We make household appliances and want to enter the market for self-tending floor cleaners. Please design a robot vacuum that also mops, with a docking station, for homes on 220 V.

1. Volume is 50,000 sets a year. Factory cost is at most 180 euros a set, tooling apart.
2. In the station the robot is charged, emptied and refilled with clean water, and its mop is washed, then dried within 6 hours. The owner only tends the water and the dust bag.
3. The robot's body is at most 370 mm across, and the robot 110 mm high. It climbs 18 mm door sills.
4. Fan suction is at least 4,500 Pa, sealed. The mop presses on the floor with at least 6 N, and when wet stays 10 mm clear of carpet.
5. It runs 3 hours on a charge and holds 150 g of sweepings between emptyings.
6. With the robot parked, the station is at most 450 mm wide, 450 mm high and 400 mm deep, cord apart. The dry set weighs at most 12 kg.
7. Clean and dirty water: at least 3 litres each, carried full in one hand. Allow 80 N for a jerk.
8. It takes the disposable bag we already sell (collar 52 mm square and 2 mm thick, with a 28 mm hole) and gives it at least 1.5 litres.
9. Emptying may draw 850 W. Use our stock two-pole cord with an IEC 60320 C17 connector. IEC 60335-1 and 60335-2-2 apply; spilt water must not reach mains parts.
10. Expect hair, fluff and grit, 5 to 35 °C, and a run a day for five years. Hair must come off the brush without tools.
11. We have assembly lines, a toolroom and board assembly. Our suppliers cast, turn, mill, forge, press and bend metal, mould plastics and rubber, extrude, print, wind springs and cut sheet goods.

The designer's answer:

**Stacking the station over the robot**

The station has to hold 6 litres of water, a bag and an 800 W vacuum motor, which is about 96 mm across. If I put all that behind a 330 mm robot, the 400 mm depth leaves 70 mm, less than the motor. So everything stands over the robot. The bay is 362 mm wide and its roof 114 mm above the floor. Above it a tub carries the dirty tank, the clean tank and the dust module side by side, under tops 110, 123 and 123 mm wide. The station comes to 402 mm wide and 402 mm high. The robot's nose sticks out 82 mm, which saves shell.

A pump for dirty water would have to pass hair. Instead an air pump draws a vacuum in the dirty tank, and the water follows. The lift from the sump to the lips of the tank's inlet valve is 393 mm, or 3.9 kPa, and the pump relieves at 10 kPa. At that limit a side wall of 193 by 230 mm feels 0.010 × 193 × 230 = 440 N, so flutes and lid ribs brace it. Clean water carries no dirt and gets an ordinary diaphragm pump.

Dust goes from the bin through a 29 mm bore pipe into the bag, which sits over the motor. A valve limits the vacuum to 14 kPa. The dust lid is 2.5 mm thick with ribs 8 mm deep every 26 mm. Over a 117 mm span each rib carries 0.014 × 26.4 × 117² / 8 = 630 N mm, about 15 MPa at its tip. ABS yields near 40.

**A mop that the station can wash**

A dragged cloth would need a moving scrubber in the station. Two turning pads scrub themselves: lowered on to the ribs of a washboard, they need only water. They are 120 mm across at 122 mm centres and fill the robot's rear, so the caster goes in front.

Two separate lifts would cost a second motor. Both pads, with their gear motors, hang on one carrier that slides on two steel posts. A crank of 9 mm radius lifts it 18 mm. Its springs have a rate of 70,000 × 0.85⁴ / (8 × 12.75³ × 15) = 0.147 N/mm. At the bottom they are compressed 14 mm and give 2.1 N each. The mop motors alone weigh another 2.6 N, so the pads press with at least 6.7 N. At mid stroke the crank lifts about 11 N, which takes 0.10 N m; the lift motor is rated 0.2. On the floor a pad may bear 5.5 N. With friction of 0.8 it then needs 5.5 × 0.8 × 0.04 = 0.18 N m, over the 0.15 rated. The 0.4 peak is only for moments, so the mop motors must give way to ones rated for at least 0.18.

With the carrier up, the mop motors reach 84.5 mm, and deck and cover bring the body to 95. A lidar turret would use up nearly all that the 110 mm limit leaves, and would catch under furniture. I put the lidar inside, looking through an 8 mm slot in the bumper. The slot spans 132 degrees of the body, less two posts, so the robot must turn to see behind.

The battery and lidar don't balance the mops, fan and bin. Five 3 mm steel plates round the caster add 0.29 kg, about 120 mm ahead of the axle. Blanked plates cost less than a machined 15 mm block.

**One type of motor for three drives**

The cost limit decides this: both wheels and the brush roller use the same type of 24 mm brushless motor with moulded acetal spur gears, instead of bought gearboxes. Five years of daily runs rule out brushed motors here.

The wheel train is 12:44, 12:50 and 12:46, or 58.6 to 1. At 85 rpm a 68 mm wheel gives 0.30 m/s. On carpet I allow a drag of 0.15 × 44 N = 6.6 N for a 4.5 kg robot, or 0.11 N m a wheel; 0.35 is rated. At the 0.9 N m peak the pair could push 53 N, more than the robot weighs, so the tyres slip first. That peak asks 0.9 / 58.6 / 0.86 = 18 mN m of the motor, or 9.3 W of its 12. With 22 N at the tread's middle the wheel's bronze bush sees 22 × 22 / 15 = 32 N on 10 × 8 mm, 0.4 MPa, which is light.

Each gear case is also the trailing arm. Two housing ribs bear on it straight over the axle, so a load from above doesn't pass through the spring. The spring pulls 0.358 × 38.6 = 13.8 N, which gives 13.8 × 23.3 / 55.5 = 5.8 N at the wheel. It is soft on purpose, so that the pads get their share of the weight.

The roller, 40 by 135 mm, has 7.6 to 1 and 1,270 rpm. Its 0.07 N m needs about 10 W. The brush unit floats 2.5 mm up and down on two posts. Its guard snaps off, and the roller then drops out with its bearing cap.

The fan, lidar, side-brush drive, pumps, valve, heater and power supply are bought. The pack holds 14.8 × 7 = 104 Wh.

**Water above, mains behind**

A C17 cord has no earth, so the power supply is double insulated. The supply and the control board sit behind the tub on the right, with the fused inlet below them, and the pumps on the left. A partition in the tub parts the tank wells from the suction motor. Spills leave the wells through front drains, and the rear cover's top is a sloping roof over the mains parts on the right. The heater stands on the left, on the air pipe and below the water ports, outside that roof, where only its own insulation would part a splash from 220 V. So it runs on 20 V, which takes a larger and dearer supply of 3 + 60 / 20 = 6 A. On the control board the mains sockets stand about 26 mm from the rest.

Station shell, rear cover, tub and plinth are flame-retardant ABS, the chassis flame-retardant PC-ABS; most other housings are plain ABS. At 50,000 a year injection moulding pays for all of them, and its thin walls hold the weight down where a steel base would not. It asks for 0.6 degrees of draft, cored bosses and openings along few directions. Bin and lid are clear PC, so the owner sees the dirt once the top cover is off. Foam seals are cut from sheet, straight pipes are sawn from tube, and contacts are stamped and plated.

Robot looms run from the main board's edges, those for the rear beside the bin, clear of the wheel arms. The pack's lead has a spare loop, so the pack changes through a cover with four screws. In the station, 8 mm bore hose drains the sump and 4 mm hose feeds the nozzles.

**Putting it together**

Wheel arms, brush unit, mop carrier and caster are built aside. The chassis takes the caster, sensors, duct and weights, then the arms and their housings, brush unit, lift, fan, carrier and water tank. Hoses, lidar and board follow, then bumper, battery, upper shell, mops and bin. The station grows upward from the plinth: contacts, bay liner, tub, motor and pipes, then the units on its back, the shell, the dust box and the rear cover. Tanks, bag and washboard lift out by hand.

**What holds and what doesn't**

The sill, the mop motors and the side brush's hub need design work that the model doesn't have yet. This and the open question of the three hours hold up the release.

- Volume: the processes suit 50,000 a year; mould cavities and line times are still to be planned. Cost: not costed; the shared motor, moulded gears and single mop lift serve it, but the parts must be priced against 180 euros before release.
- Charging, emptying, refilling and washing: provided, to be tested. Drying has a 60 W heater and a blower; the 6 hours are to be tested.
- Robot size: met, 330 mm across and 96 mm high over the button. The side brush sweeps outside the body.
- 18 mm sill: missed. The belly is only 13 to 16 mm up, so the front must slide up on its chamfer, and I estimate a tyre friction of about 0.5. The brush guard hangs lower still, about 8 mm up, and may catch on the sill; the roller's gear case beside it is only about 4 mm up. Head on, a square edge asks the tyres for a friction of 30 / 16 = 1.9, so their lugs must hook over it. A gap between lugs takes the edge in by its width / (30 / 16 + 16 / 30), and 3.5 mm would give only 1.5 mm. The gaps are therefore 7.5 mm wide and the lugs 3 mm deep. The lugs run straight across the tyre: two halves staggered by half a pitch would leave the edge only 1.3 mm and let it in by 0.5. On a hard floor the wheels dip 0.2 mm between the lugs; their noise is to be tested. But when the tyres meet the edge, 30 mm ahead of the axle, the caster has raised the gear case there by only 18 × 30 / 115 = 5 mm. It has also tilted the robot by 18 / 115, or 9 degrees, which swings the case's round underside 4 mm forward, so the case is only about 9 mm up at the edge. The brush unit must rise another 9 mm and floats up only 2.5, so a ramp in front of the guard isn't enough. With the caster up on the sill, the lifted pads' rear edge sinks by 18 × 145 / 115 = 23 mm, more than its clearance of 12.3 mm, and the grounded pads leave each tyre little more than its spring's 5.8 N. Springs twice as strong would push with 2 × 11.6 = 23 N and, while it mops, lift a robot of less than 3.9 kg off its stops; the parts drawn come to little over 3 kg. A brush unit that rises further, with ramps for guard and gear case, and wheel springs that suit both the weight and the mop force have to be worked out together.
- Suction: the fan is rated 5,000 Pa at 14.4 V, against 4,500; its driver must hold that on a low pack, which isn't shown. Mop force: 6.7 N or more from springs and weight, but a robot much lighter than 4.5 kg would ride up on its pads, and the parts drawn weigh little over 3. The wheel springs must be matched to the final weight, then tested. Carpet clearance: 12.3 mm over a hard floor at the pads' rear edge, the lowest place, but tyres that sink more than 2 mm into the pile use up the margin; to be tested. Deeper pile takes a longer lift and a taller body.
- Three hours: missed at full power, where 104 Wh / 96 W gives 1.1 hours. Even without the 40 W fan 56 W remain, so the controller needs a quiet setting, not written yet, that slows fan, wheels, roller and pads until the mean is 30 W. Three hours then take 90 Wh, and the rest is for cold and ageing; 2.6 Ah cells of the same size would hold only 77 Wh. How well the robot cleans at this setting is to be tested. Its slower fan gives less than the 4,500 Pa asked. Whether the three hours may run that way stays open until the buyer answers; at full power they take 3 × 96 = 288 Wh.
- 150 g of sweepings: the bin has about 0.27 litres, and at a guessed 0.6 kg a litre they take 0.25. That is too close to settle it; to be tested with fluff, and if it falls short the bin must grow.
- Station size: met, 402 by 402 mm and 357 mm deep with the brush pointing forward. A straight connector will hold it off the wall.
- Mass: not shown. The 4.5 + 6 = 10.5 kg, against 12, is a budget; the weights of all parts must be added up.
- Water: met, about 3.5 litres dirty at the float's level and over 4 clean. The dirty tank can fill first; its float then stops the washing.
- Tank handles: to be tested. If its corners gave no help, a grip of 36 by 2.8 mm on the clean tank would bend at 40 × 42 / 47 = 36 MPa under 80 N, near the yield. For a full tank that is too close, so both grips are 4 mm thick, which gives 40 × 43 / 96 = 18 MPa. The thin eyes round the pivots carry 40 N each and have yet to be worked out.
- Bag: met, about 1.8 litres of room.
- Emptying power: not shown by the motor's rating alone. The control electronics draw a few watts on top, so a motor of 850 W would just miss the limit. This one takes 800 W, which leaves them 850 - 800 = 50 W, and the controller keeps heater and charging off meanwhile. That is only 6% of the rating, so the supplier must guarantee the highest draw; this and the emptying are to be tested.
- Cord: met by the C18 inlet. Standards and spills: to be tested. A splash on the heater meets only 20 V. The 220 V suction motor needs double insulation too, which its specification must still name.
- Five years, dirt and 5 to 35 °C: to be tested; the pack will need changing in that time. Tool-free brush: met for the roller; the side brush is held by a screw, so its hub must be made to snap on.

design.py (build123d, millimetres) builds the pieces and their assembly, and ends with product, the parts list, where each made piece names the folder of its shop programs. Its other words: bodies: what moves as one, the first standing still; joins: how the copies of a body hold; joints: a tree, each at 0 in the pose drawn; stops: copies that meet at the end of a range; couples: gears, screws, belts and cables; followers: pushed along until they touch; springs: their two ends; cables: drawn only; order: each copy with the way it comes from, and how far; show: about six seconds of the product at work; bends: pressed aside as the other moves; carries: the load of its use; yearly: how many are made in a year; spec: the ratings, loads, sizes and flows of such a product; drives: what moves each axis; tools: tool points with their payload. Part 1 of 5:

FILE: design.py
"""Robot vacuum and mop with its station, which charges, empties and refills it and washes and dries its pads."""

from math import acos, asin, atan2, copysign, cos, degrees, hypot, pi, radians, sin, tan

from build123d import *


# ---------------------------------------------------------------- sizes of all mouldings
DRAFT, WALL, THIN = 0.6, 2.5, 2
SCREW, SMALL_SCREW = 2.9, 2.2  # thread-forming screws for plastics
BOSS = {SCREW: 6.2, SMALL_SCREW: 4.8}
PILOT = {SCREW: 2.4, SMALL_SCREW: 1.85}
CLEAR = {SCREW: 3.2, SMALL_SCREW: 2.5}
PILOT_DEPTH, CORE, EAR = 9, 3.3, 2  # CORE: the hollow of a tall boss; EAR: thickness of a screwed lug
BACKLASH, SHIFT, LAND, PIN_SEAT = 0.08, 0.3, 2.2, 1.97  # LAND: a press fit's straight length; PIN_SEAT: the hole for a 2 mm pin
LEAD_IN, PEG, PEG_OFF = 0.3, 2, 5.5  # a unit with one screw is clocked by a peg, this far behind the screw

# ---------------------------------------------------------------- the robot, about its own centre; its front is -y
ROBOT_Y = -50  # its centre when docked
RADIUS, HEIGHT = 165, 95
STRIP_Z, BUMPER_Z, BUMPER_TOP, BUMPER_END, BUMPER_STROKE = 28, 38, 91.3, -3, 4
SLOT_Z, SLOT_ANGLE, SLOT_POST_ANGLE, SLOT_POST = (73, 81), 66, 21, 3
WINDOW, WINDOW_Z, WINDOW_BEVEL = (53, 15, 5), 54, 0.8  # width, height, corner
LASER_X, LASER_PANE = 17, 9  # the obstacle sensor's two line lasers
COVER_R, RING_R, RING_TOP, DECK = 152, 161.5, 94, 86
BUTTON, BEZEL, KEY_X, KEY_STROKE, KEY_RIM = (0, -72), (62, 22), 17, 0.9, 13
# Chassis
BELLY, BELLY_R, RIM_R, RIM_Z, RIM_TOP = 16, 124, 152, 27, 37.7
STEP_Y, REAR_Z, REAR_R = 22, 26, 162.4
FLOOR, REAR_FLOOR = BELLY + WALL, REAR_Z + WALL
SHELL_PILLARS, PILLAR_TOP = ((84, -116), (144, 31), (55, 146)), 66
STRIP_SCREW_R, STRIP_SCREW_ANGLES, TAB_ANGLES = 160.3, (13, 33, 52, 71), (0, 42, 80)
BUMPER_POST, BUMPER_SPRING, BUMPER_SPRING_Y = (144, -9), (44, 45), (-152, -138)  # the spring's x and z, and its ends
BARRIER, BARRIER_EAR = (70, -129, 38), 8
CLIFFS, CLIFF_EAR, CLIFF_Z = ((18, -143, 180), (141, -23, -90)), 12, 34  # x, y and the way the lug points; the front pair looks down 28 mm ahead of the caster's roller
CLIFF_NOSE, CLIFF_SEAT, CLIFF_TOP = (12.6, 5), CLIFF_Z - 4, CLIFF_Z + 3.5
CARPET_SENSOR, SPEAKER = (-98, -92), (131, 60)
LIDAR, LIDAR_EAR, LIDAR_Z = (0, -122), 24, 50
EYE_EAR, EYE_Z = (30, -144), 46
SIDE_SENSORS, SIDE_SENSOR_Z = ((145, 12, 0), (0, 146, 90)), 74  # wall sensor and dock receiver
BATTERY, BATTERY_Y, BATTERY_LEAD = (135, 38, 38), -78, (-60, -63)
DOOR_SCREWS = ((58, -105), (76, -71))
BOARD_Z, BOARD, BOARD_POSTS, BOARD_PROPS = 64, 1.6, ((78.3, -85), (44, -108)), ((KEY_X, BUTTON[1]), (41, BUTTON[1]))
# A rubber pad under each plunger stands 0.3 over its 6 x 6 x 5 tact switch; of the stroke the switch takes 0.25 and the pad the rest
KEY_HEIGHT, KEY_GAP, KEY_PAD = 5, 0.3, 2
KEY_Z = BOARD_Z + BOARD + KEY_HEIGHT + KEY_GAP + KEY_PAD
BOARD_EDGE = ((82, -60), (82, -104), (73, -108), (64, -131), (32, -131), (32, -100))  # right half, notched round the lidar
# The counterweight keeps the centre of mass 10 mm ahead of the axle with full bin, full tank and wet pads
WEIGHT_Z, WEIGHT_SHEET, WEIGHT_PLATES, WEIGHT_POST = 30.5, 3, 5, (26, -110)
WEIGHT_EDGE, WEIGHT_TOP = ((38, -101.5), (38, -138.5)), WEIGHT_Z + WEIGHT_PLATES * WEIGHT_SHEET  # right half
# Sockets on the main board: reference, place
SOCKETS = {
    "battery": ("J1", -57, -78), "dock": ("J2", -49.8, -65), "fan": ("J3", 18.3, -65), "roller": ("J4", -26.5, -65), "lift": ("J5", -7, -65), "doser": ("J6", -17.2, -65),
    "left mop": ("J7", -38.8, -65), "right mop": ("J8", 34.3, -65), "left wheel": ("J9", -74.5, -77), "right wheel": ("J10", 74.5, -77), "side brush": ("J11", 78.8, -96),
    "left drop": ("J12", -76, -71), "right drop": ("J13", 76, -71), "left cliff": ("J14", -75, -65), "right cliff": ("J15", 75, -65),
    "left front cliff": ("J16", -49, -127.8), "right front cliff": ("J17", 49, -127.8), "left barrier": ("J18", -58, -127.8), "right barrier": ("J19", 58, -127.8),
    "eye": ("J20", 39, -127.8), "lidar": ("J21", -35.2, -119), "carpet": ("J22", -78.8, -96), "dock receiver": ("J23", 46.6, -65), "speaker": ("J24", 55.9, -65), "wall sensor": ("J25", 64.2, -65),
    "lift home": ("J26", 4.3, -65),
}
COVER_MAGNETS = ((112, 60), (70, -70))
PLATE, PLATE_Y, PLATE_BACK, PLATE_TOP, PLATE_FOOT, PLATE_W, PLATE_SHEET = (30, 152), 158.2, 148, 60, 43, 12, 0.5  # charging plates
# Wheel modules
BAY_FLOOR, WHEEL_D, WHEEL_W, RIM_D, TREADS = 2.5, 68, 20, 59, 17  # with 17 lugs, one stands under each axle in the dock
WHEEL_GEARS = ((0.5, 12, 44), (0.6, 12, 50), (0.8, 12, 46))  # module, pinion, wheel: 58.6 to 1
WHEEL_AXES = [sum(m * (a + b) / 2 for m, a, b in WHEEL_GEARS[:k]) for k in range(4)]
ARM, ARM_X, ARM_R = WHEEL_AXES[3], 88, (15.5, 22.5)
AXLE_Z, PIVOT_Z = BAY_FLOOR + WHEEL_D / 2, 42
ARM_PITCH = degrees(asin((PIVOT_Z - AXLE_Z) / ARM))
PIVOT_Y = -ARM * cos(radians(ARM_PITCH))
CASE_IN, CASE_OUT, WHEEL_IN = 12, 14, 15  # along the gears' axes, from the lid
WHEEL_BUSH, ROLLER_BUSH = (14, 22), (13, 17)  # likewise, from shoulder to mouth
JOURNAL, ARM_SCREW = 28, (19.8, 13)
WELL, HOUSING_TOP = (83, 134.5, -74, 38), 76
HOUSING_SCREWS = ((87, -79), (139.8, 11), (77.6, 28))
LUG_R, LUG_LEAN, LUG_END, LUG_PIN, ARM_DROP = 24, 14, 4, 4.6, 30
LUG_BARB, LUG_BARB_Z = (2, 1), (7.5, 10.5)  # on the spring's pin: width and height; from its shoulder to the pin's tip
ARM_STOPS, ARM_STOP_W = ((84.5, 90.6), (98.8, 102.4)), 5  # the robot's weight keeps each gear case against these two ribs, straight over the axle
SPRING_X, SPRING_HOOK_Y, DROP_SWITCH, LOBE_TOP, LOBE_RISE = 94.7, 26, (110, PIVOT_Y), 16.8, 9
MOTOR_D, MOTOR_L, MOTOR_HOLES = 24.4, 31, 8.5  # 370-size face: two M2.5 holes 17 apart, 2 mm shaft
# Caster
CASTER, CASTER_D, CASTER_TRAIL, CASTER_SEAT, CASTER_HUB, CASTER_TOP = (0, -123), 22, 8, 27, 31, 44
FORK_D, FORK_RAMP = 38, 41  # the ramp leads the roller up any step that passes under the belly
# Brush unit
ROLLER_D, ROLLER_Y, ROLLER_X, VANES, VANE_TWIST = 40, -22, (-60, 75), 6, 30
ROLLER_Z, FLOAT = BAY_FLOOR + ROLLER_D / 2, 2.5
ROLLER_GEARS = ((0.5, 12, 52), (0.6, 24, 42))  # 7.6 to 1
ROLLER_AXES = [sum(m * (a + b) / 2 for m, a, b in ROLLER_GEARS[:k]) for k in range(3)]
BRUSH_CASE_X, BRUSH_CASE_R, BRUSH_LEAN, BRUSH_EARS = -77.5, 16.5, 25, ((3, 20.5), (12, -20.5))
FRAME_X, FRAME_Y, FRAME_Z = (BRUSH_CASE_X + CASE_OUT, 79), (-45.3, 1.5), (12, 45.4)
THROAT, COLLAR, GUIDES, GUIDE_Z, GUARD_HOOKS = (37, 40, 52), 3, ((76.6, -60), (-74, 12)), (30, 44), (-35, 50)
COLLAR_WALL, THROAT_BAND, THROAT_LIP = 1.2, 0.8, (5, 1.6, 0.55)  # the throat seal's band on the collar, and its lip: width, rise, thickness
SIDE_BRUSH, SIDE_MOTOR_Z, SIDE_EARS, SIDE_EAR_R = (102, -95), 39, (25, 180, 245), 17
BRUSH_REACH, BRUSH_ROOT_Z, BRUSH_DROOP, BRUSH_ANGLE = 77, 13, 10, -86  # the tufts pass 7 mm ahead of the tyre
SCRAPER_Y, SCRAPER_Z = ROLLER_Y + 17.8, BAY_FLOOR + 1  # the rubber lip behind the roller
# Mops
MOP, MOP_D, PAD_Z, PAD, MOP_LIFT = (61, 85), 120, 18, 4, 18  # with the tyres still on the room's floor, the lifted pads' rear edge is 12.3 over it
CARRIER_Z, CUP_Z, HUB_Z, MOP_BEARING_Z, MOP_SCREW_R = 57.5, 50, 29, 32.5, 16
MOP_POST, POST_BOSS_Z, SOCKET_Z, BRIDGE_Y = (35, 91), 35, 80, (107, 125)
SLEEVE_D, SLEEVE_Z, MOP_BUSH = 11.6, (53.5, 79.5), (8, 5, 4)  # two bronze bushes in each sleeve, 6 mm off the line of the pads' middles
LIFT_MAGNET, LIFT_HALL_Z, HALL_REACH = (20, 120), 66, 9  # a Hall switch finds the top of the lift; HALL_REACH: from its screw to its chip
LIFT_HALL = LIFT_MAGNET[0], LIFT_MAGNET[1] + HALL_REACH
CRANK_Y, CRANK_PIN, LIFT_MOTOR_Y, LIFT_EAR = 126, 5, 135, (11, 145)
CRANK_Z = CARRIER_Z - CRANK_PIN / 2 - MOP_LIFT / 2
LIFT_LUG_Z = CRANK_Z - 5
# Air and water
BIN, BIN_TOP, BIN_WALL = (66, 5, 62.5), 82, 1.8  # half width, front, rear
FLAP, BIN_HOOKS, BIN_CATCH_Z = (40.5, 55, 33.5, 48), (-36, 36), 74  # the emptying port: y and z
FLAP_SHEET, INLET_SHEET, BIN_LEAD, BIN_WELL_Z, BIN_RIB_X = 1, 0.5, (1.2, 2.5), 61, 54  # BIN_LEAD: the chamfer that takes the bin past its seals
FAN_Y, FAN_Z, FAN_EYE, FAN_FEET, GROMMET_Z, GROMMET_SLEEVE = (65.3, 94), 57, 28, ((-31, 71.5), (31, 71.5), (0, 100)), 39, 5.4
DUCT_X, DUCT_TOP, PORT_Z = (84.5, 110), 54, (31, 51)
CISTERN, CISTERN_TOP, CISTERN_SCREWS = (-133, -87, 41, 88), 80, ((-138, 50), (-116, 93.5))
OVERFLOW, OVERFLOW_BORE, OVERFLOW_TOP = (-100, 72), 5, 78  # vents the tank; what is filled past 80 ml falls on the left mop, and so into the basin
WATER_X, WATER_OUT_Z, REFILL, REFILL_EAR = -98, 34, (-68, 74), (-78, 127)
REFILL_FACE, FUNNEL_Y, FUNNEL = 133, 142.5, (14, 6.6)  # the valve's face, on which the nozzle squeezes a 4 mm seat to 3; its funnel's rim, mouth and throat
DOSER, DOSER_EAR, DOSER_OUT_Z, DRIP = (-95, 114), (-107, 105), (46, 56), (66, 120)
LUG_Z = 39  # height of the bosses under screwed lugs on the rear floor

# ---------------------------------------------------------------- the station
WIDTH, DEPTH, TOP, LIP_Y = 402, 266, 402, -139
FRONT_R, BACK_R, SKIN = 27, 33, 3
PLINTH_TOP, DECK_Z, STEP_Z, RAMP_Y = 60, 349, 365, (42, 61)
SEAM_Y, GROOVE_Z, GROOVE = 101, (346, 358), 10
BAY_X, BAY_TOP, BAY_CORNER, BAY_R = 181, 114, 10, 169.5
LIGHT, LIGHT_Z, LIGHT_RIM = (119, 22), 228.5, 4
DIRTY_X, CLEAN_X, DIRTY_W, CLEAN_W = -137, -6, 110, 123  # the lids' middles and widths
LID_Y, LID_R, LID_SKIRT_Z = (-125, 124.5), 22, 388
TANK_Y, TANK_R, TANK_RIM, SHELF_Z = (-120.5, 77.3, 114), 18, 398, 368  # front, rear of the body, rear of the overhang
LID_HINGE, LID_KNUCKLE, LATCH_HINGE = (120.5, 397.6), 42, (-126.8, 397.2)
LATCH, LATCH_Y, CATCH_Y, CATCH_Z, LATCH_SWING = (45, 41, 9), -131.5, -128.5, 379, 14.5  # width, height, corner
HANDLE_PIVOT, HANDLE_H, HANDLE_T, HANDLE_Y, HANDLE_R, HANDLE_BEVEL = (-27, 383), 36, 4.2, 131, 13, 0.8  # the draft takes 0.2 of HANDLE_T
BOX_X, BOX_Y, BOX_R, PANEL_Y, TONGUE, BOX_HINGE = (65, 188), (-125, 128), 18, -85, 84, (122.5, 398.8)
BOX_MIDDLE, NAIL_GRIP, TOUCH_KEY, TOUCH_X = sum(BOX_X) / 2, (-72, -42), 17, 42
# Inside
INNER, INNER_Z, MOUNT_Y = (192, -123.5, 82), (162, 346), 90  # the frame's half width, front and rear; its bosses' tips
TANK_Z = INNER_Z[0] + WALL
LEGS, PROP, LEG_Z, LINER_SPRUE = ((162, -98), (120, 40)), (8, -20), 128, (0, -35)
LINER_SCREWS, LINER_EAR_Z = ((191, -92), (171, 14), (82, 109)), 11
SHELL_SCREWS, SHELL_SCREW_Y = (-150, -50, 38, 165), 83.5
COVER_SCREWS = ((-142, 333), (-60, 333), (84, 335), (-146, 175), (22, 175), (160, 175))
PORT_Y, PORT_X = 103, (DIRTY_X - 28, DIRTY_X + 28, CLEAN_X)  # dirty water, air, clean water
FLOATS, FLOAT_RISE = ((DIRTY_X + 9, 99.5, SHELF_Z + THIN), (CLEAN_X + 30, 58, TANK_Z + THIN)), 11
FLOAT_MAGNET = (16, 12, 2)  # ring: outside, bore, height
HALL_LUGS = [(x - HALL_REACH, y) for x, y, _ in FLOATS]  # each sensor lies on its float's axis
PARTITION_X, PARTITION_TOP = 61, 285
RAIL_X, RAIL_Y, RAIL_TOP, CHOCK_Y, CHOCK_TOP = ARM_X + WHEEL_IN - 0.6, (-38, -80, -104), 6.5, ROBOT_Y - 8.4, 3.5
PIPE_ANGLE, PIPE_R, PIPE_D, PIPE_WALL, PIPE_Z = 36, 195, 32, 1.5, 65
PIPE = (PIPE_R * sin(radians(PIPE_ANGLE)), ROBOT_Y + PIPE_R * cos(radians(PIPE_ANGLE)))
DUST_INLET_Z, BOX_FLOOR, BOX_SCREWS, SUCTION = 320, 270, ((84, -72), (84, 56), (170, 56)), (BOX_MIDDLE, -15)
RELIEF, RELIEF_D, BOX_RIBS, BAG_Z, LID_RIB = (171, -64), 16, (-45, -5, 35), BOX_FLOOR + WALL + 4, 8  # LID_RIB: depth of the ribs under the dust lid
COLLAR_HALF, GRILLE_PAD = 26, (60, 2.5)  # of the bag's collar; the motor's filter
FLUTES, FLUTE, FLUTE_TOP, RIM_RIB_Z = (-66, -16, 34), (12, 8), DECK_Z - 4, 393  # flutes (width, depth) and lid ribs brace the dirty tank against the air pump's vacuum
INLET_TOP, AIR_TOP, BAFFLE_X = SHELF_Z + 18, SHELF_Z + 24, -13  # the dirty tank's two standpipes, and the baffle between them
WELL_DRAINS, ROOF_RISE, ROOF_X = ((-82, -70), (-67, -70), (104, -62)), 1.5, 10  # the rear cover's top is a roof over the mains parts, right of ROOF_X
# The pads are lowered into a basin in the plinth: the water stands at 8, the washboard's ribs at 6.6, and the kerb over the pads' edges
BASIN_Y, BASIN_TONGUE, BASIN_FALL, KERB_TOP, KERB_RAMPS = (-38, -24), 98, 1.2, 11.2, (41, 61, 81)
TRAY_Z, TRAY_RIB_Z, TRAY_REAR, COMB_X = (3.9, 5.4), 6.6, 96, -125
SUMP, SUMP_D, SUMP_Z, DRAIN_Z = (-135, 25), 17, 1.3, 19
PROBE, PROBE_Z, PROBE_TIP = (-14, 126), 13, 9.5  # two pins stop the water pump before the basin runs over
WASH, NOZZLE_L = (40, 125.5, 16), 27
REFILL_Y = ROBOT_Y + REFILL_FACE + 3 + NOZZLE_L
LEAF_POST, LEAF_Z, LEAF_NOSE, LEAF_SHEET, LEAF_W = (PLATE[0], 126), (30, 50), 5, 0.4, 7
LEAF_Y = 129.4, 121, ROBOT_Y + PLATE_Y - 0.3  # its root, its stem, and its nose, which presses on the plate
BEACON_POST, BEACON_Z = (16, 126), 60
PUMP_Z, PUMP_EAR, CELL, VALVE, BLOWER, HEATER_Z = 300, 19, (-40, 228), (-34, 178), (-96, 222), (122, 172)
SUPPLY, CONTROL, CONTROL_HOLES = (56, 270), (162, 265), ((-20, -64), (8, -64), (-20, 64), (8, 64))
CONTROL_SIZE, INLET, VENT = (50, 140), (150, 110), (-141, 270)
# Sockets on the control board, as seen from behind: reference, place
CONTROL_SOCKETS = {
    "mains": ("J1", -11.8, -52), "supply input": ("J2", 6.2, -52), "suction": ("J3", -11.8, -38), "heater": ("J4", 6.2, -12),
    "supply": ("J5", 11, 12.4), "contacts": ("J6", 11, -0.4), "touch": ("J7", 11, 6), "valve": ("J8", 11, 18.8), "water pump": ("J9", 11, 24.4), "air pump": ("J10", 11, 30),
    "beacon": ("J11", -1, 2.8), "light": ("J12", -1, 9.2), "clean float": ("J13", -1, 15.6), "cell": ("J14", -1, 21.6), "blower": ("J15", -1, 27.2), "dirty float": ("J16", -1, 32.8),
    "probe": ("J17", -1, 38.6),
}
# Each unit on the frame's back: its middle, and its screws from there (x and z)
MOUNTS = {
    "air pump": ((PORT_X[1], PUMP_Z), ((-PUMP_EAR, 0), (PUMP_EAR, 0))),
    "water pump": ((PORT_X[2], PUMP_Z), ((-PUMP_EAR, 0), (PUMP_EAR, 0))),
    "cell": (CELL, ((18, -15), (18, 15))),
    "valve": (VALVE, ((-25, 0), (25, 0))),
    "blower": (BLOWER, ((-31, 31), (31, 31))),
    "supply": (SUPPLY, ((0, -61), (0, 61))),
    "control": (CONTROL, CONTROL_HOLES),
}


# ---------------------------------------------------------------- sketches and features that the pieces share
def rect(u0, u1, v0, v1, r=0):
    with BuildSketch() as s:
        with Locations(((u0 + u1) / 2, (v0 + v1) / 2)):
            RectangleRounded(abs(u1 - u0), abs(v1 - v0), r) if r else Rectangle(abs(u1 - u0), abs(v1 - v0))
    return s.sketch


def discs(d, *centres):
    with BuildSketch() as s:
        with Locations(*centres or [(0, 0)]):
            Circle(d / 2)
    return s.sketch


def outline(*corners):
    """A polygon; a corner (u, v, r) is rounded."""
    clockwise = sum(a[0] * b[1] - a[1] * b[0] for a, b in zip(corners, [*corners[1:], corners[0]])) < 0
    with BuildSketch() as s:
        Polygon(*[c[:2] for c in (corners[::-1] if clockwise else corners)], align=None)
        for u, v, r in [c for c in corners if len(c) == 3]:
            fillet(s.vertices().sort_by_distance((u, v, 0))[0], r)
    return s.sketch


def oblong(length, width, centre=(0, 0), angle=0):
    with BuildSketch() as s:
        with Locations(centre):
            SlotOverall(length, width, rotation=angle)
    return s.sketch


def hexagon(flats):
    with BuildSketch() as s:
        RegularPolygon(flats / 2, 6, major_radius=False)
    return s.sketch


def dee(d, flat):
    """A round with one flat; flat is measured across from the far side."""
    return shape(discs(d), less=[rect(flat - d / 2, d, -d, d)])


def shape(*sketches, less=(), within=None):
    with BuildSketch() as s:
        add(list(sketches))
        if less:
            add(list(less), mode=Mode.SUBTRACT)
        if within:
            add(within, mode=Mode.INTERSECT)
    return s.sketch


def capsule(length, r0, r1):
    """Two rounds, at the origin and at length along u, and their tangents."""
    lean = degrees(acos((r0 - r1) / length))
    with BuildSketch() as s:
        with BuildLine():
            a = CenterArc((0, 0), r0, lean, 360 - 2 * lean)
            b = CenterArc((length, 0), r1, -lean, 2 * lean)
            Line(a @ 1, b @ 0)
            Line(b @ 1, a @ 0)
        make_face()
    return s.sketch


def polar(r, angle, centre=(0, 0)):
    return centre[0] + r * cos(radians(angle)), centre[1] + r * sin(radians(angle))


def both(*points):
    """The points and their mirror images across x = 0."""
    return [(side * p[0], *p[1:]) for p in points for side in (-1, 1)]


def taper(height, draft=DRAFT):
    return height * tan(radians(draft))


def prism(sketch, a, b, axis="z", draft=DRAFT):
    """The sketch, laid across the axis at a and drawn in by the draft on its way to b. Across x it reads (y, z), across y (x, z)."""
    plane, sign = {"z": (Plane.XY, 1), "x": (Plane.YZ, 1), "y": (Plane.XZ, -1)}[axis]
    way = (0, 0, abs(b - a))
    solids = [Solid.extrude_taper(f, way, draft) if draft else Solid.extrude(f, way) for f in sketch.faces()]
    return [plane.offset(sign * a).location * (s if sign * (b - a) > 0 else s.mirror(Plane.XY)) for s in solids]


def pad(sketches, a, b, axis="z", draft=DRAFT, mode=Mode.ADD):
    """Extrudes one sketch, or a list of them, from its root a to its tip b."""
    add([s for k in (sketches if isinstance(sketches, list) else [sketches]) for s in prism(k, a, b, axis, draft)], mode=mode)


def pocket(sketches, a, b, axis="z", draft=DRAFT):
    """Cuts from the mouth a to the floor b."""
    pad(sketches, a, b, axis, draft, Mode.SUBTRACT)


def block(sketches, a, b, axis="z", mode=Mode.ADD):
    pad(sketches, a, b, axis, 0, mode)


def cut(sketches, a, b, axis="z"):
    pad(sketches, a, b, axis, 0, Mode.SUBTRACT)


def turned(*corners, arc=360, start=0, mode=Mode.ADD):
    """Revolves a profile of (r, z) about z."""
    revolve((Rot(Z=start) * Plane.XZ.location * outline(*corners)).faces(), Axis.Z, arc, mode=mode)


def bosses(points, root, tip, axis="z", screw=SCREW, depth=PILOT_DEPTH):
    """Bosses with pilot holes for thread-forming screws."""
    pad(discs(BOSS[screw] + 2 * taper(abs(tip - root)), *points), root, tip, axis)
    pocket(discs(PILOT[screw], *points), tip, tip + copysign(depth, root - tip), axis)


def lead_in(sketches, mouth, floor, axis="z"):
    """Chamfers the mouth of a bore; the sketch is the bore, grown by LEAD_IN all round."""
    pocket(sketches, mouth, mouth + copysign(2 * LEAD_IN, floor - mouth), axis, draft=30)


def seat(d, mouth, floor, *centres):
    """A drafted bore for a bush or bearing of diameter d, which eight straight crush ribs grip; a cone leads it in."""
    bore = d + 0.2 + 2 * taper(abs(mouth - floor), 0.8)
    pocket(discs(bore, *centres), mouth, floor, draft=0.8)
    block([Pos(*c) * Rot(Z=a + 22.5) * rect(d / 2 - 0.04, d / 2 + 0.6, -0.35, 0.35) for c in centres or [(0, 0)] for a in range(0, 360, 45)], floor, mouth)
    pocket(discs(bore + LEAD_IN, *centres), mouth, mouth + copysign(0.9, floor - mouth), draft=25)


def behind(screw, unit):
    """Where a unit's peg stands: on the far side of its screw."""
    return polar(PEG_OFF, degrees(atan2(screw[1] - unit[1], screw[0] - unit[0])), screw)


def pegged_boss(at, unit, root, tip, **pilot):
    """The boss of a unit that has one screw, with a web behind it that carries the peg."""
    half = PEG / 2 + 0.4 + taper(abs(tip - root))
    pad(Pos(*at) * Rot(Z=degrees(atan2(at[1] - unit[1], at[0] - unit[0]))) * capsule(PEG_OFF, half, half), root, tip)
    pad(discs(PEG, behind(at, unit)), tip, tip + copysign(1.4, tip - root), draft=5)
    bosses([at], root, tip, **pilot)


def snap_hook(x, half, y, out, root, catch, thick):
    """Stands on root and reaches 0.5 over a catch; a ramp on each side of its barb lets it on and off."""
    way = copysign(1, catch - root)
    tip = catch + way * 3.5
    with BuildPart() as hook:
        block(outline((y, root), (y + out * 0.1, catch - way * 0.2), (y - out * 0.7, catch + way * 0.6), (y - out * 0.7, catch + way * 0.9), (y + out * 0.3, tip), (y + out * (thick - 0.2), tip), (y + out * thick, root)), x - half, x + half, "x")
        pad(rect(x - half, x + half, -99, 99), root, tip + way, mode=Mode.INTERSECT)
    add(hook.part)


def teeth(module, count, shift):
    """The outline of a 20 degree involute gear with a tooth on +u."""
    pitch = module * count / 2
    base, tip, root = pitch * cos(radians(20)), pitch + module * (0.95 + shift), pitch - module * (1.25 - shift)
    involute = lambda r: degrees(tan(acos(min(base / r, 1))) - acos(min(base / r, 1)))
    thick = module * (pi / 2 + 2 * shift * tan(radians(20))) - BACKLASH
    half = lambda r: degrees(thick / 2 / pitch) + involute(pitch) - involute(r)
    radii = root, (root + tip) / 2, tip
    edges = []
    for k in range(count):
        rise, fall = ([polar(r, 360 * k / count + side * half(r)) for r in radii] for side in (-1, 1))
        following = polar(root, 360 * (k + 1) / count - half(root))
        edges += [Edge.make_three_point_arc(*rise), Edge.make_line(rise[2], fall[2]), Edge.make_three_point_arc(*fall[::-1]), Edge.make_line(fall[0], following)]
    return Sketch([Face(Wire(edges))])


def ahead(r, angle):
    """A point at that angle from the robot's front."""
    return polar(r, angle - 90)


# ---------------------------------------------------------------- the robot's body
STRIP_SCREWS = both(*(ahead(STRIP_SCREW_R, a) for a in STRIP_SCREW_ANGLES))
CLIFF_PLACES = [Pos(side * x, y, CLIFF_Z) * Rot(Z=90 + side * (way - 90)) for x, y, way in CLIFFS for side in (-1, 1)]
CLIFF_SCREWS = [tuple((place * Pos(CLIFF_EAR, 0)).position)[:2] for place in CLIFF_PLACES]
SIDE_MOTOR_SCREWS = [polar(SIDE_EAR_R, a, SIDE_BRUSH) for a in SIDE_EARS]
BARRIER_SCREWS = both((BARRIER[0], BARRIER[1] + BARRIER_EAR))
LIDAR_SCREWS = both((LIDAR_EAR, LIDAR[1]))


def well(side, inset=0):
    x0, x1, y0, y1 = WELL
    return rect(side * (x0 + inset), side * (x1 - inset), y0 + inset, y1 - inset, 4 - inset)


def battery_bay(wall):
    return rect(-BATTERY[0] / 2 - 1.3 - wall, BATTERY[0] / 2 + 1.3 + wall, BATTERY_Y - 20.2 - wall, BATTERY_Y + 20.2 + wall, 1.5 + wall)


def make_chassis():
    root = BELLY + 1
    with BuildPart() as p:
        # A dish in front, up to a step
        turned((0, BELLY), (RIM_R, BELLY), (RIM_R - 0.2, RIM_TOP), (RIM_R - 2.3, RIM_TOP), (RIM_R - WALL, RIM_Z + 1.8), (BELLY_R - 0.5, FLOOR), (0, FLOOR))
        pocket(rect(-200, 200, STEP_Y, 200), BELLY - 1, RIM_TOP + 1)
        pad(shape(rect(-200, 200, STEP_Y - WALL, STEP_Y + WALL), within=discs(2 * RIM_R - 2)), root, REAR_FLOOR)
        # Wheel wells, battery bay, caster dome and the bin's seat
        pad([well(-1), well(1)], root, PIVOT_Z)
        pad(battery_bay(THIN), root, FLOOR + BATTERY[2] + 1 + THIN)
        pad(discs(44, CASTER), root, CASTER_SEAT + 3)
        pad(discs(14.8, CASTER), CASTER_SEAT, CASTER_HUB + 2.3)
        pad(discs(10.4, CASTER), CASTER_HUB, CASTER_TOP)
        pad(rect(-25, 25, CASTER[1] + 19, BATTERY_Y - 21), root, CASTER_SEAT)
        pad([rect(-BIN[0] - 2.2, -BIN[0], STEP_Y, BIN[2] - 2), rect(BIN[0], BIN[0] + 2.2, STEP_Y, 32), *(rect(s * 20, s * 48, BIN[2], BIN[2] + 2.2) for s in (-1, 1))], REAR_Z + 1, BIN_WELL_Z - 0.5)
        # Ribs from the wells and the battery bay out to the rim, and across the rear floor
        pad([*(rect(s * (WELL[1] - 1), s * ((RIM_R - 1) ** 2 - y * y) ** 0.5, y - 0.9, y + 0.9) for y in (-42, 2) for s in (-1, 1)),
             *(rect(s * 68, s * ((RIM_R - 1) ** 2 - y * y) ** 0.5, y - 0.9, y + 0.9) for s, y in ((-1, -79), (-1, -104), (1, -111)))], root, RIM_TOP - 1)
        pad([rect(x - 0.9, x + 0.9, -(((RIM_R - 1) ** 2 - x * x) ** 0.5), BATTERY_Y - 21) for x, _ in both(EYE_EAR)], root, WEIGHT_Z)
        pad([rect(-0.9, 0.9, 106, REAR_R - 1), *(rect(s * 2, s * 72, 129, 130.8) for s in (-1, 1))], REAR_Z + 1, REAR_FLOOR + 4)
        # Posts and bosses
        pad(discs(10.6, *both(*SHELL_PILLARS)), root, PILLAR_TOP)
        bosses(both(*BOARD_POSTS), root, BOARD_Z)
        pad(discs(4, *both(*BOARD_PROPS)), FLOOR + BATTERY[2] + 2, BOARD_Z)
        bosses(LIDAR_SCREWS, root, LIDAR_Z)
        bosses(both(WEIGHT_POST), root, WEIGHT_TOP - 0.3)
        bosses(both(EYE_EAR), root, EYE_Z)
        bosses(both(*HOUSING_SCREWS), root, PIVOT_Z)
        bosses(SIDE_MOTOR_SCREWS, root, SIDE_MOTOR_Z)
        bosses(CLIFF_SCREWS, root, CLIFF_Z, screw=SMALL_SCREW, depth=5.5)
        pad([Pos(Z=-CLIFF_Z) * place * oblong(CLIFF_NOSE[0] + 4.2, CLIFF_NOSE[1] + 4.2) for place in CLIFF_PLACES], root, CLIFF_SEAT)
        for x, y in BARRIER_SCREWS:
            pegged_boss((x, y), (x, BARRIER[1]), root, BARRIER[2], screw=SMALL_SCREW, depth=5.5)
        pad(discs(9.4, *GUIDES), root, GUIDE_Z[0] - FLOAT)
        bosses(GUIDES, GUIDE_Z[0] - FLOAT, GUIDE_Z[1] + FLOAT, depth=10.5)
        pad(discs(BOSS[SCREW], *both(*DOOR_SCREWS)), root, BELLY + PILOT_DEPTH + 1)
        bosses(FAN_FEET, REAR_Z + 1, LUG_Z)
        pegged_boss(DOSER_EAR, DOSER, REAR_Z + 1, LUG_Z)
        bosses(both(LIFT_EAR), REAR_Z + 1, LIFT_LUG_Z)
        pegged_boss(LIFT_HALL, LIFT_MAGNET, REAR_Z + 1, LIFT_HALL_Z, screw=SMALL_SCREW, depth=6)
        bosses(CISTERN_SCREWS, REAR_Z + 1, CISTERN_TOP - EAR)
        bosses(both(PLATE), REAR_Z + 1, PLATE_TOP - PLATE_SHEET, depth=10)
        pad([rect(x - 5, x + 5, y + 2, PLATE_Y - PLATE_SHEET + 0.1) for x, y in both(PLATE)], REAR_Z + 1, PLATE_TOP - 2)
        pegged_boss(REFILL_EAR, (REFILL[0], REFILL_EAR[1]), REAR_Z + 1, REFILL[1] - 1)
        pad(discs(9.4, *both(MOP_POST)), REAR_Z + 1, POST_BOSS_Z)
        pad(discs(3.7, *both(DRIP)), REAR_Z + 1, REAR_FLOOR + 6)
        pad(discs(18, CARPET_SENSOR), root, REAR_Z)
        # The bumper's posts, bearing tabs and spring cradles
        pad(discs(5, *both(BUMPER_POST)), root, BUMPER_Z + 4)
        pad([Rot(Z=side * a) * rect(-1.2, 1.2, -RIM_R - 6, -RIM_R + 1) for a in TAB_ANGLES for side in ((-1, 1) if a else (1,))], STRIP_Z + 2.3, RIM_TOP)
        for x, z in both(BUMPER_SPRING):
            back = BUMPER_SPRING_Y[1] + 0.04
            pad(rect(x - 5.4, x + 5.4, back - 5.3, back + 2.4), root, z + 4)
            pocket(rect(x - 3.2, x + 3.2, back - 9, back), z + 4, z - 3.1)
        # The climbing chamfer, and the raised floor over the mops with its lip and the seats of speaker and duct
        turned((BELLY_R, BELLY), (RIM_R, RIM_Z), (RIM_R + 3, RIM_Z), (RIM_R + 3, BELLY), mode=Mode.SUBTRACT, start=90)
        block(shape(discs(2 * REAR_R), within=rect(-200, 200, STEP_Y, 200)), REAR_Z, REAR_FLOOR)
        block([shape(discs(2 * REAR_R), less=[discs(2 * REAR_R - 4), rect(DUCT_X[0] - 1, DUCT_X[1] + 1, 0, 200), rect(-200, 200, -200, STEP_Y)]),
               shape(discs(27, SPEAKER), less=[discs(23.4, SPEAKER)]), rect(DUCT_X[0] - 1.6, DUCT_X[0] - 0.1, 75, 110), rect(DUCT_X[1] + 0.1, DUCT_X[1] + 1.6, 75, 110)], REAR_FLOOR, REAR_FLOOR + 2.5)
        pocket(rect(-200, 200, STEP_Y, 200), BELLY - 1, REAR_Z)
        # What is cored or opened from below
        pocket([well(-1, WALL), well(1, WALL)], PIVOT_Z, BELLY - 1)
        for side in (-1, 1):
            cut(discs(JOURNAL + 0.4, (PIVOT_Y, PIVOT_Z)), side * (WELL[0] - 1), side * (WELL[1] + 1), "x")
        pocket(battery_bay(0), BELLY - 1, FLOOR + BATTERY[2] + 1)
        cut(oblong(16, 7, BATTERY_LEAD), FLOOR + BATTERY[2], BOARD_Z)  # passes the pack's plug
        pocket(discs(39.5, CASTER), BELLY - 1, CASTER_SEAT + 0.5)
        pocket(discs(10.4, CASTER), CASTER_SEAT, CASTER_HUB)
        pocket(discs(5.42, CASTER), CASTER_HUB, CASTER_TOP)
        cut(rect(-WELL[0] + 1, WELL[0] - 0.2, -54.8, 5.6, 2), BELLY - 1, FLOOR + 1)
        pocket(discs(7.2, *both(*SHELL_PILLARS)), BELLY - 1, PILLAR_TOP - EAR)
        cut(discs(CLEAR[SCREW], *both(*SHELL_PILLARS)), PILLAR_TOP - EAR, PILLAR_TOP)
        for points, tip in ((both(*BOARD_POSTS), BOARD_Z), (LIDAR_SCREWS, LIDAR_Z), (both(PLATE), PLATE_TOP - 1), ([REFILL_EAR], REFILL[1] - 1), (CISTERN_SCREWS, CISTERN_TOP - EAR),
                            ([*both(*HOUSING_SCREWS), *GUIDES], PIVOT_Z), (both(EYE_EAR), EYE_Z), (both(WEIGHT_POST), WEIGHT_TOP)):
            pocket(discs(CORE + 2 * taper(tip - BELLY), *points), BELLY - 1, tip - PILOT_DEPTH - 1.5)
        pocket([rect(x - 3.3, x + 3.3, BUMPER_SPRING_Y[1] - 3.2, BUMPER_SPRING_Y[1] + 0.5) for x, _ in both(BUMPER_SPRING)], BELLY - 1, BUMPER_SPRING[1] - 5.2)
        pocket(discs(PILOT[SCREW], *both(*DOOR_SCREWS)), BELLY, BELLY + PILOT_DEPTH - 0.5)
        pocket([Pos(Z=-CLIFF_Z) * place * oblong(CLIFF_NOSE[0] + 0.6, CLIFF_NOSE[1] + 0.6) for place in CLIFF_PLACES], BELLY - 1, CLIFF_SEAT)
        pocket(discs(14.2, CARPET_SENSOR), REAR_Z, BELLY - 1)
        pocket(discs(13, SIDE_BRUSH), REAR_Z + 2, BELLY - 1)
        cut([discs(27, *both(MOP)), discs(OVERFLOW_BORE + 3.6, OVERFLOW)], REAR_Z, REAR_FLOOR)
        cut(discs(4.95, *both(MOP_POST)), POST_BOSS_Z, REAR_FLOOR)
        lead_in(discs(4.95 + 2 * LEAD_IN, *both(MOP_POST)), POST_BOSS_Z, REAR_FLOOR)
        cut(discs(1.6, *both(DRIP)), REAR_Z, REAR_FLOOR + 6)
        cut([oblong(2 * (10**2 - u**2) ** 0.5, 2.8, (SPEAKER[0] + u, SPEAKER[1]), 90) for u in (-8, -4, 0, 4, 8)], REAR_Z, REAR_FLOOR)
    return p.part


def weight_corners():
    return [(*c, 2) for c in (*WEIGHT_EDGE, *((-u, v) for u, v in WEIGHT_EDGE[::-1]))]


def make_weight_plate():
    with BuildPart() as p:
        block(outline(*weight_corners()), 0, WEIGHT_SHEET)
        cut([discs(7, *LIDAR_SCREWS, *both(WEIGHT_POST)), discs(15.6, CASTER)], 0, WEIGHT_SHEET)
    return p.part


def skirt_windows():
    """Openings in the rear skirt, as (x, z): charging plates, dock receiver, refill valve, emptying port and exhaust slots."""
    return [*(rect(x - 7, x + 7, 46, 58, 1.5) for x, _ in both(PLATE)), rect(-6, 6, SIDE_SENSOR_Z - 10, SIDE_SENSOR_Z - 2, 2), discs(FUNNEL[0] + 2, REFILL),
            rect(DUCT_X[0] + 2, DUCT_X[1] - 2, *PORT_Z, 2), *(oblong(16, 2.5, (side * x, 74), 90) for x in range(16, 47, 6) for side in (-1, 1))]


def wall_sensor_window():
    return rect(SIDE_SENSORS[0][1] - 5, SIDE_SENSORS[0][1] + 5, SIDE_SENSOR_Z - 10, SIDE_SENSOR_Z - 2, 2)


def bin_well(grow):
    """The bin's way through the deck, with room for its lid's hooks."""
    return [rect(-BIN[0] - grow, BIN[0] + grow, BIN[1] - grow, BIN[2] + grow, 4.4 + grow), *(rect(x - 5 - grow, x + 5 + grow, BIN[1] - 2.4 - grow, BIN[2] + 2.4 + grow, 0.4 + grow) for x in BIN_HOOKS)]


def make_upper_shell():
    shoulder = RADIUS - taper(BUMPER_TOP - BUMPER_Z)
    with BuildPart() as p:
        # The rear skirt, then the deck with its raised ring, which the bumper slides under when pushed in
        turned((RADIUS + 0.1, STRIP_Z), (shoulder, BUMPER_TOP + 0.6, 2), (RING_R - 1, RING_TOP - 0.8), (RING_R - 1, RING_TOP - 2.2), (shoulder - 2.2, BUMPER_TOP - 1), (RADIUS - 2.1, STRIP_Z), arc=180)
        pad(rect(-200, 200, -BUMPER_END - taper(HEIGHT - STRIP_Z), 200), STRIP_Z, HEIGHT, mode=Mode.INTERSECT)
        turned((0, DECK), (COVER_R + 2.5, DECK), (COVER_R + 2.6, RING_TOP - 2.2), (RING_R, RING_TOP - 2.2), (RING_R, RING_TOP - 0.6),
               (COVER_R + 4, RING_TOP + 0.2), (COVER_R + 0.8, RING_TOP + 0.2), (COVER_R + 0.6, DECK + THIN), (0, DECK + THIN))
        bosses(both(*SHELL_PILLARS[:2]), DECK, PILLAR_TOP)
        bosses(both(SHELL_PILLARS[2]), RING_TOP - 2.2, PILLAR_TOP)
        for x, y, way in SIDE_SENSORS:
            pegged_boss((x, y), polar(1, way, (x, y)), DECK, SIDE_SENSOR_Z)
        pad(discs(9.4, *both(MOP_POST)), DECK, SOCKET_Z)
        cut(discs(5.1, *both(MOP_POST)), SOCKET_Z, DECK - 1.4)
        pocket(discs(6.9, *both(MOP_POST)), SOCKET_Z, SOCKET_Z + 1.7, draft=30)
        # The bin's well keeps fingers and dirt from the board and the looms; it is notched for the fan's seal
        pad(bin_well(2.4), DECK, BIN_WELL_Z)
        pocket(bin_well(0.6 + taper(DECK - BIN_WELL_Z)), BIN_WELL_Z, DECK + THIN)
        pocket(rect(-19, 19, BIN[2] - 1, BIN[2] + 4), BIN_WELL_Z, FAN_Z + 19)
        pad([rect(x - 1, x + 1, BIN[1] - 1.5, BIN[1] + 0.1) for x in (-BIN_RIB_X, BIN_RIB_X)], BIN_WELL_Z, DECK + THIN)  # hold the bin against that seal
        block(discs(9.4, *both(*COVER_MAGNETS)), DECK, DECK - 2.5)
        cut(discs(6.1, *both(*COVER_MAGNETS)), DECK + THIN, DECK - 1)
        pad([rect(x - 0.8, x + 0.8, -100, -4) for x in (-45, 45)], DECK, DECK - 4)
        block(shape(oblong(BEZEL[0] - 3.3, BEZEL[1] - 3.3, BUTTON), less=[oblong(BEZEL[0] - 6, BEZEL[1] - 6, BUTTON)]), DECK + THIN, DECK + THIN + 1.5)
        cut(discs(4.7, *both((KEY_X, BUTTON[1]))), DECK, DECK + THIN)
        cut(skirt_windows(), 115, RADIUS + 5, "y")
        cut(wall_sensor_window(), RING_R - 2, RADIUS + 5, "x")
    return p.part


def make_top_cover():
    foot, under = DECK + THIN, HEIGHT - WALL
    with BuildPart() as p:
        turned((0, HEIGHT), (COVER_R - 0.1, HEIGHT, 1.8), (COVER_R, foot), (COVER_R - 2, foot), (COVER_R - 2.2, under), (0, under))
        block([shape(discs(81), less=[discs(78)]), *(Rot(Z=a) * rect(40, COVER_R - 1.5, -0.7, 0.7) for a in range(0, 360, 60))], under, under - 2.5)
        pad(discs(9, *both(*COVER_MAGNETS)), under, foot)
        cut(discs(6.1, *both(*COVER_MAGNETS)), foot, foot + 3)
        cut([oblong(BEZEL[0] + 0.6, BEZEL[1] + 0.6, BUTTON)], HEIGHT, foot)
        pocket(discs(30, (0, COVER_R + 7)), foot, HEIGHT)  # finger notch
    return p.part


def make_bezel():
    with BuildPart() as p:
        pad(oblong(*BEZEL), DECK + THIN, HEIGHT + 0.6)
        chamfer(p.edges().group_by(Axis.Z)[-1], 0.6)
        pocket(oblong(BEZEL[0] - 3, BEZEL[1] - 3), DECK + THIN, HEIGHT - 0.8)
        cut(oblong(BEZEL[0] - 6.4, BEZEL[1] - 6.4), HEIGHT - 1, HEIGHT + 1)
    return p.part


def make_button():
    collar = HEIGHT - 0.8
    with BuildPart() as p:
        block(oblong(BEZEL[0] - 7, BEZEL[1] - 7), collar, HEIGHT + 1)
        fillet(p.edges().group_by(Axis.Z)[-1], 0.8)
        block(oblong(BEZEL[0] - 3.7, BEZEL[1] - 3.7), collar, collar - 1.2)
        cut(oblong(BEZEL[0] - 10.4, BEZEL[1] - 10.4), collar - 1.2, collar)
        pad(discs(4.2, *both((KEY_X, 0))), collar, KEY_Z)
        pad([rect(x - 0.7, x + 0.7, -4, 4) for x in (-KEY_X, KEY_X)], collar, DECK + THIN + KEY_STROKE)
        block(discs(4), collar, collar - 2.5)
        cut([shape(discs(KEY_RIM, c), less=[discs(KEY_RIM - 1, c)]) for c in both((KEY_X + 2, 0))] + [oblong(18, 1.2)], HEIGHT + 1, HEIGHT + 0.8)
    return p.part


def make_key_pad():
    with BuildPart() as p:
        block(discs(4), 0, KEY_PAD)
    return p.part


def bumper_inside(z):
    return RADIUS - 2.8 + taper(z - BUMPER_Z, 0.55)


def bumper_openings():
    """The lidar's slot, in three parts between its posts, and the sensor window, as (x, z)."""
    post, end = RADIUS * sin(radians(SLOT_POST_ANGLE)), RADIUS * sin(radians(SLOT_ANGLE))
    spans = (-end, -post - SLOT_POST / 2), (-post + SLOT_POST / 2, post - SLOT_POST / 2), (post + SLOT_POST / 2, end)
    return [*(rect(a, b, *SLOT_Z, 0.6) for a, b in spans), window_outline(0)]


def window_outline(grow):
    w, h, r = WINDOW
    return rect(-w / 2 - grow, w / 2 + grow, WINDOW_Z - h / 2 - grow, WINDOW_Z + h / 2 + grow, r + grow)


def laser_panes():
    return [rect(x - LASER_PANE / 2, x + LASER_PANE / 2, WINDOW_Z - LASER_PANE / 2, WINDOW_Z + LASER_PANE / 2, 2) for x in (-LASER_X, LASER_X)]


def make_bumper():
    ledge = BUMPER_Z + THIN
    with BuildPart() as p:
        turned((RIM_R + BUMPER_STROKE, BUMPER_Z), (RADIUS, BUMPER_Z), (RADIUS - taper(BUMPER_TOP - BUMPER_Z, 0.55), BUMPER_TOP, 1.2), (bumper_inside(BUMPER_TOP), BUMPER_TOP), (bumper_inside(ledge), ledge), (RIM_R + BUMPER_STROKE, ledge), arc=180, start=180)
        pad(rect(-200, 200, -200, BUMPER_END), BUMPER_Z, HEIGHT, mode=Mode.INTERSECT)
        for x, y in both(BUMPER_POST):
            block(rect(x - copysign(5.5, x), copysign(RIM_R + 7, x), y - 10, BUMPER_END - 0.1, 1), BUMPER_Z, ledge)
            cut(rect(x - 2.6, x + 2.6, y - BUMPER_STROKE - 2.9, y + 2.3, 1), BUMPER_Z, ledge)
        pad(discs(5, *STRIP_SCREWS), ledge, BUMPER_Z + 8.6)
        cut(discs(PILOT[SMALL_SCREW], *STRIP_SCREWS), BUMPER_Z, BUMPER_Z + 7.4)
        back = BUMPER_SPRING_Y[0] + 0.05
        pad([r for x, _ in both(BUMPER_SPRING) for r in (rect(x - 3.2, x + 3.2, back - 1.6, back), rect(x - 0.8, x + 0.8, back - 5.5, back - 1))], ledge, BUMPER_SPRING[1] + 4)
        pad([rect(x - 0.9, x + 0.9, BARRIER[1] - 18.4, BARRIER[1] - BUMPER_STROKE / 2) for x in (-BARRIER[0], BARRIER[0])], ledge, BARRIER[2] + 9)  # cut the beams at half stroke
        cut(bumper_openings(), -RADIUS - 5, -55, "y")
        mouth = p.faces().sort_by(SortBy.AREA)[-1].inner_wires().sort_by(Axis.Z)[0]
        chamfer(mouth.edges(), WINDOW_BEVEL)
    return p.part


def make_bumper_strip():
    flange = RIM_R + BUMPER_STROKE - 0.1  # meets the chassis' rim, and takes the knock
    with BuildPart() as p:
        turned((flange, STRIP_Z), (RADIUS - 0.5, STRIP_Z, 1.5), (RADIUS - 0.2, BUMPER_Z), (RADIUS - 2, BUMPER_Z), (RADIUS - 2.3, STRIP_Z + THIN), (flange, STRIP_Z + THIN), arc=180, start=180)
        pad(rect(-200, 200, -200, BUMPER_END), BUMPER_Z, STRIP_Z, mode=Mode.INTERSECT)
        pad(discs(7.5, *STRIP_SCREWS), STRIP_Z + 1, BUMPER_Z)
        pocket(discs(4.9, *STRIP_SCREWS), STRIP_Z, BUMPER_Z - 2.7)
        cut(discs(CLEAR[SMALL_SCREW], *STRIP_SCREWS), BUMPER_Z - 3, BUMPER_Z)
    return p.part


def make_sensor_window():
    def sheet(inner, outer):
        with BuildPart() as ring:
            turned(*((bumper_inside(z) + r, z) for r, z in ((inner, 42), (outer, 42), (outer, 66), (inner, 66))), arc=40, start=250)
        return ring.part
    with BuildPart() as p:
        for grow, inner, outer in ((1.5, -1.2, 0), (-0.15, 0, 1.3)):
            with BuildPart() as layer:
                add(sheet(inner, outer))
                pad(window_outline(grow), -RADIUS, -150, "y", 0, Mode.INTERSECT)
        with BuildPart(mode=Mode.SUBTRACT):
            add(sheet(1.05, 2))
            pad(laser_panes(), -RADIUS, -150, "y", 0, Mode.INTERSECT)
    return p.part


def make_visor():
    """Black to the eye and clear to the lidar; it lies behind the slot."""
    low, high, span = SLOT_Z[0] - 1.5, SLOT_Z[1] + 1.5, SLOT_ANGLE + 3.5
    with BuildPart() as p:
        turned((bumper_inside(low) - 1.6, low), (bumper_inside(low) - 0.02, low), (bumper_inside(high) - 0.02, high), (bumper_inside(high) - 1.9, high), arc=2 * span, start=270 - span)
        pad(rect(-200, 200, -200, ahead(RADIUS - 5, span)[1] - 1), high, low, mode=Mode.INTERSECT)
    return p.part


def make_bottom_cover():
    with BuildPart() as p:
        block(outline((-80, -56, 3), (80, -56, 3), (80, -96, 8), (63, -110, 5), (30, -110, 3), (24, -102, 3), (-24, -102, 3), (-30, -110, 3), (-63, -110, 5), (-80, -96, 8)), BELLY, BELLY - THIN)
        block([rect(x - 0.7, x + 0.7, BATTERY_Y - 19.7, BATTERY_Y + 19.7) for x in (-60, -20, 20, 60)], BELLY, FLOOR)
        cut(discs(CLEAR[SCREW], *both(*DOOR_SCREWS)), BELLY, BELLY - THIN)
    return p.part


def make_main_board():
    with BuildPart() as p:
        block(main_board_outline(), 0, BOARD)
        cut(discs(CLEAR[SCREW], *both(*BOARD_POSTS)), 0, BOARD)
    return p.part


def main_board_corners():
    x, y = BATTERY_LEAD
    return [*BOARD_EDGE, *((-u, v) for u, v in BOARD_EDGE[::-1]), (x - 5, BOARD_EDGE[0][1]), (x - 5, y - 4), (x + 5, y - 4), (x + 5, BOARD_EDGE[0][1])]


def main_board_outline():
    return outline(*((*c, 1) for c in main_board_corners()))


def strip_of(path, width):
    """A bent strip along x: its section is the path's edges, given as (y, z, radius), out along one face and back along the other."""
    block(outline(*path), -width / 2, width / 2, "x")

def make_charging_plate():
    t = PLATE_SHEET
    with BuildPart() as p:
        strip_of(((PLATE_BACK, PLATE_TOP), (PLATE_Y, PLATE_TOP, 2 * t), (PLATE_Y, PLATE_FOOT), (PLATE_Y - t, PLATE_FOOT), (PLATE_Y - t, PLATE_TOP - t, t), (PLATE_BACK, PLATE_TOP - t)), PLATE_W)
        cut(discs(CLEAR[SCREW], (0, PLATE[1])), PLATE_TOP, PLATE_TOP - t)
    return p.part


# ---------------------------------------------------------------- wheel modules; in a gear case x runs from the motor to the output, z from the lid
def lug_end(swing):
    """The spring lug's middle, as (y, z), when the arm has dropped by that angle."""
    return polar(LUG_R, 90 + LUG_LEAN - swing, (PIVOT_Y, PIVOT_Z))


def gear_case(length, radii, pins, bush_end):
    pad(capsule(length, *radii), 0, CASE_OUT)
    pad(discs(18.6, (length, 0)), CASE_OUT, bush_end)
    pocket(capsule(length, radii[0] - THIN, radii[1] - THIN), 0, CASE_IN)
    block([discs(d + 3, (x, 0)) for x, d in pins], CASE_IN, CASE_IN - 1)


def gear_case_holes(length, pins, bush):
    cut([discs(PIN_SEAT + d - 2, (x, 0)) for x, d in pins], CASE_IN - 1, CASE_IN + 1.05)  # the lid carries and traps each pin's other end
    lead_in([discs(PIN_SEAT + d - 2 + 2 * LEAD_IN, (x, 0)) for x, d in pins], CASE_IN - 1, CASE_IN)
    seat(14, bush[1], bush[0], (length, 0))
    cut(discs(12.2, (length, 0)), CASE_IN, bush[0])  # the shoulder that the bush is pressed on to
    cut([discs(8), discs(2.8, (0, -MOTOR_HOLES), (0, MOTOR_HOLES))], CASE_IN, CASE_OUT)


def gear_lid(length, radii, pins):
    block(capsule(length, *radii), 0, -THIN)
    block(shape(capsule(length, radii[0] - 2.15, radii[1] - 2.15), less=[capsule(length, radii[0] - 3.2, radii[1] - 3.2)]), 0, 0.9)
    block([discs(d + 3, (x, 0)) for x, d in [*pins, (length, 6)]], 0, 1)
    pad(discs(5.3, (length, 0)), 1, 5)
    pad(discs(3), 0, 5.6)  # keeps the pinion on the motor's shaft
    cut([discs(d + 0.04, (x, 0)) for x, d in pins], 1, -1.05)
    lead_in([discs(d + 0.04 + 2 * LEAD_IN, (x, 0)) for x, d in pins], 1, 0)
    pocket(discs(2.6, (length, 0)), -THIN, 3.6)


ARM_PINS, BRUSH_PINS = ((WHEEL_AXES[1], 2), (WHEEL_AXES[2], 3)), ((ROLLER_AXES[1], 2),)
ARM_SCREWS = [(ARM_SCREW[0], side * ARM_SCREW[1]) for side in (-1, 1)]
SLEEVE_END = WELL[1] - ARM_X


def make_right_arm():
    lean = 90 + LUG_LEAN + ARM_PITCH
    (width, height), (shoulder, tip) = LUG_BARB, LUG_BARB_Z
    pin, neck = Rot(Z=lean) * Pos(LUG_R, 0), LUG_PIN / 2 - 0.2
    with BuildPart() as p:
        block(Rot(Z=lean) * capsule(LUG_R, 9, LUG_END), 0, WALL)
        # A barb keeps the spring's loop on the pin; the mould forms its shoulder through a notch in the lug
        pad([pin * discs(LUG_PIN), pin * rect(-width / 2, width / 2, 0, neck + height)], WALL, tip)
        pocket(pin * rect(-width / 2 - 0.3, width / 2 + 0.3, neck, 2 * LUG_END), 0, shoulder)
        pad(discs(2 * (LOBE_TOP - LOBE_RISE), polar(LOBE_RISE, 90 + ARM_PITCH)), 0, 30)  # works the drop switch
        gear_case(ARM, ARM_R, ARM_PINS, WHEEL_BUSH[1])
        # The motor's sleeve is the outer journal
        pad(discs(30.2), CASE_OUT, SLEEVE_END - 3)
        pad(discs(JOURNAL), SLEEVE_END - 3, SLEEVE_END)
        pocket(discs(MOTOR_D + 1), SLEEVE_END, CASE_OUT)
        gear_case_holes(ARM, ARM_PINS, WHEEL_BUSH)
        cut(discs(CLEAR[SMALL_SCREW], *ARM_SCREWS), CASE_IN, CASE_OUT)
    return p.part


def make_left_arm():
    with BuildPart() as p:
        add(mirror(make_right_arm(), Plane.XZ, mode=Mode.PRIVATE))
    return p.part


def make_arm_lid():
    with BuildPart() as p:
        gear_lid(ARM, ARM_R, ARM_PINS)
        pad(discs(JOURNAL), -THIN, WELL[0] - ARM_X)
        pocket(discs(JOURNAL - 4), WELL[0] - ARM_X, -THIN)
        bosses(ARM_SCREWS, 0, CASE_IN, screw=SMALL_SCREW, depth=8.5)
    return p.part


def spur(stage, wheel, z0, z1):
    """The pinion of a stage has a tooth on +x, its wheel a gap on -x. Twelve-tooth pinions are shifted."""
    module, small, large = stage
    shift = SHIFT * (small < 17)
    block(Rot(Z=180 / large) * teeth(module, large, -shift) if wheel else teeth(module, small, shift), z0, z1)


def dish(stage, hub, face, floor):
    """Cores a wheel between its hub and its rim."""
    cut(shape(discs(stage[0] * stage[2] - 6 * stage[0] - 1.5), less=[discs(hub)]), face, floor)


def make_motor_pinion():
    with BuildPart() as p:
        spur(WHEEL_GEARS[0], False, 6, 10.8)
        cut(dee(1.96, 1.66), 6, 10.8)
        lead_in(dee(1.96 + 2 * LEAD_IN, 1.66 + 2 * LEAD_IN), 10.8, 6)
    return p.part


def compound_gear(first, second):
    spur(first, True, 6.4, 10.4)
    spur(second, False, 1.2, 6.4)
    dish(first, 5, 10.4, 8.2)
    block(discs(5), 10.4, 10.8)
    cut(discs(2.1), 1.2, 10.8)


def make_first_gear():
    with BuildPart() as p:
        compound_gear(*WHEEL_GEARS[:2])
    return p.part


def make_second_gear():
    with BuildPart() as p:
        spur(WHEEL_GEARS[1], True, 1.6, 5.6)
        spur(WHEEL_GEARS[2], False, 5.6, 10.8)
        dish(WHEEL_GEARS[1], 6, 1.6, 3.8)
        block(discs(6), 1.6, 1.2)
        cut(discs(3.1), 1.2, 10.8)
    return p.part
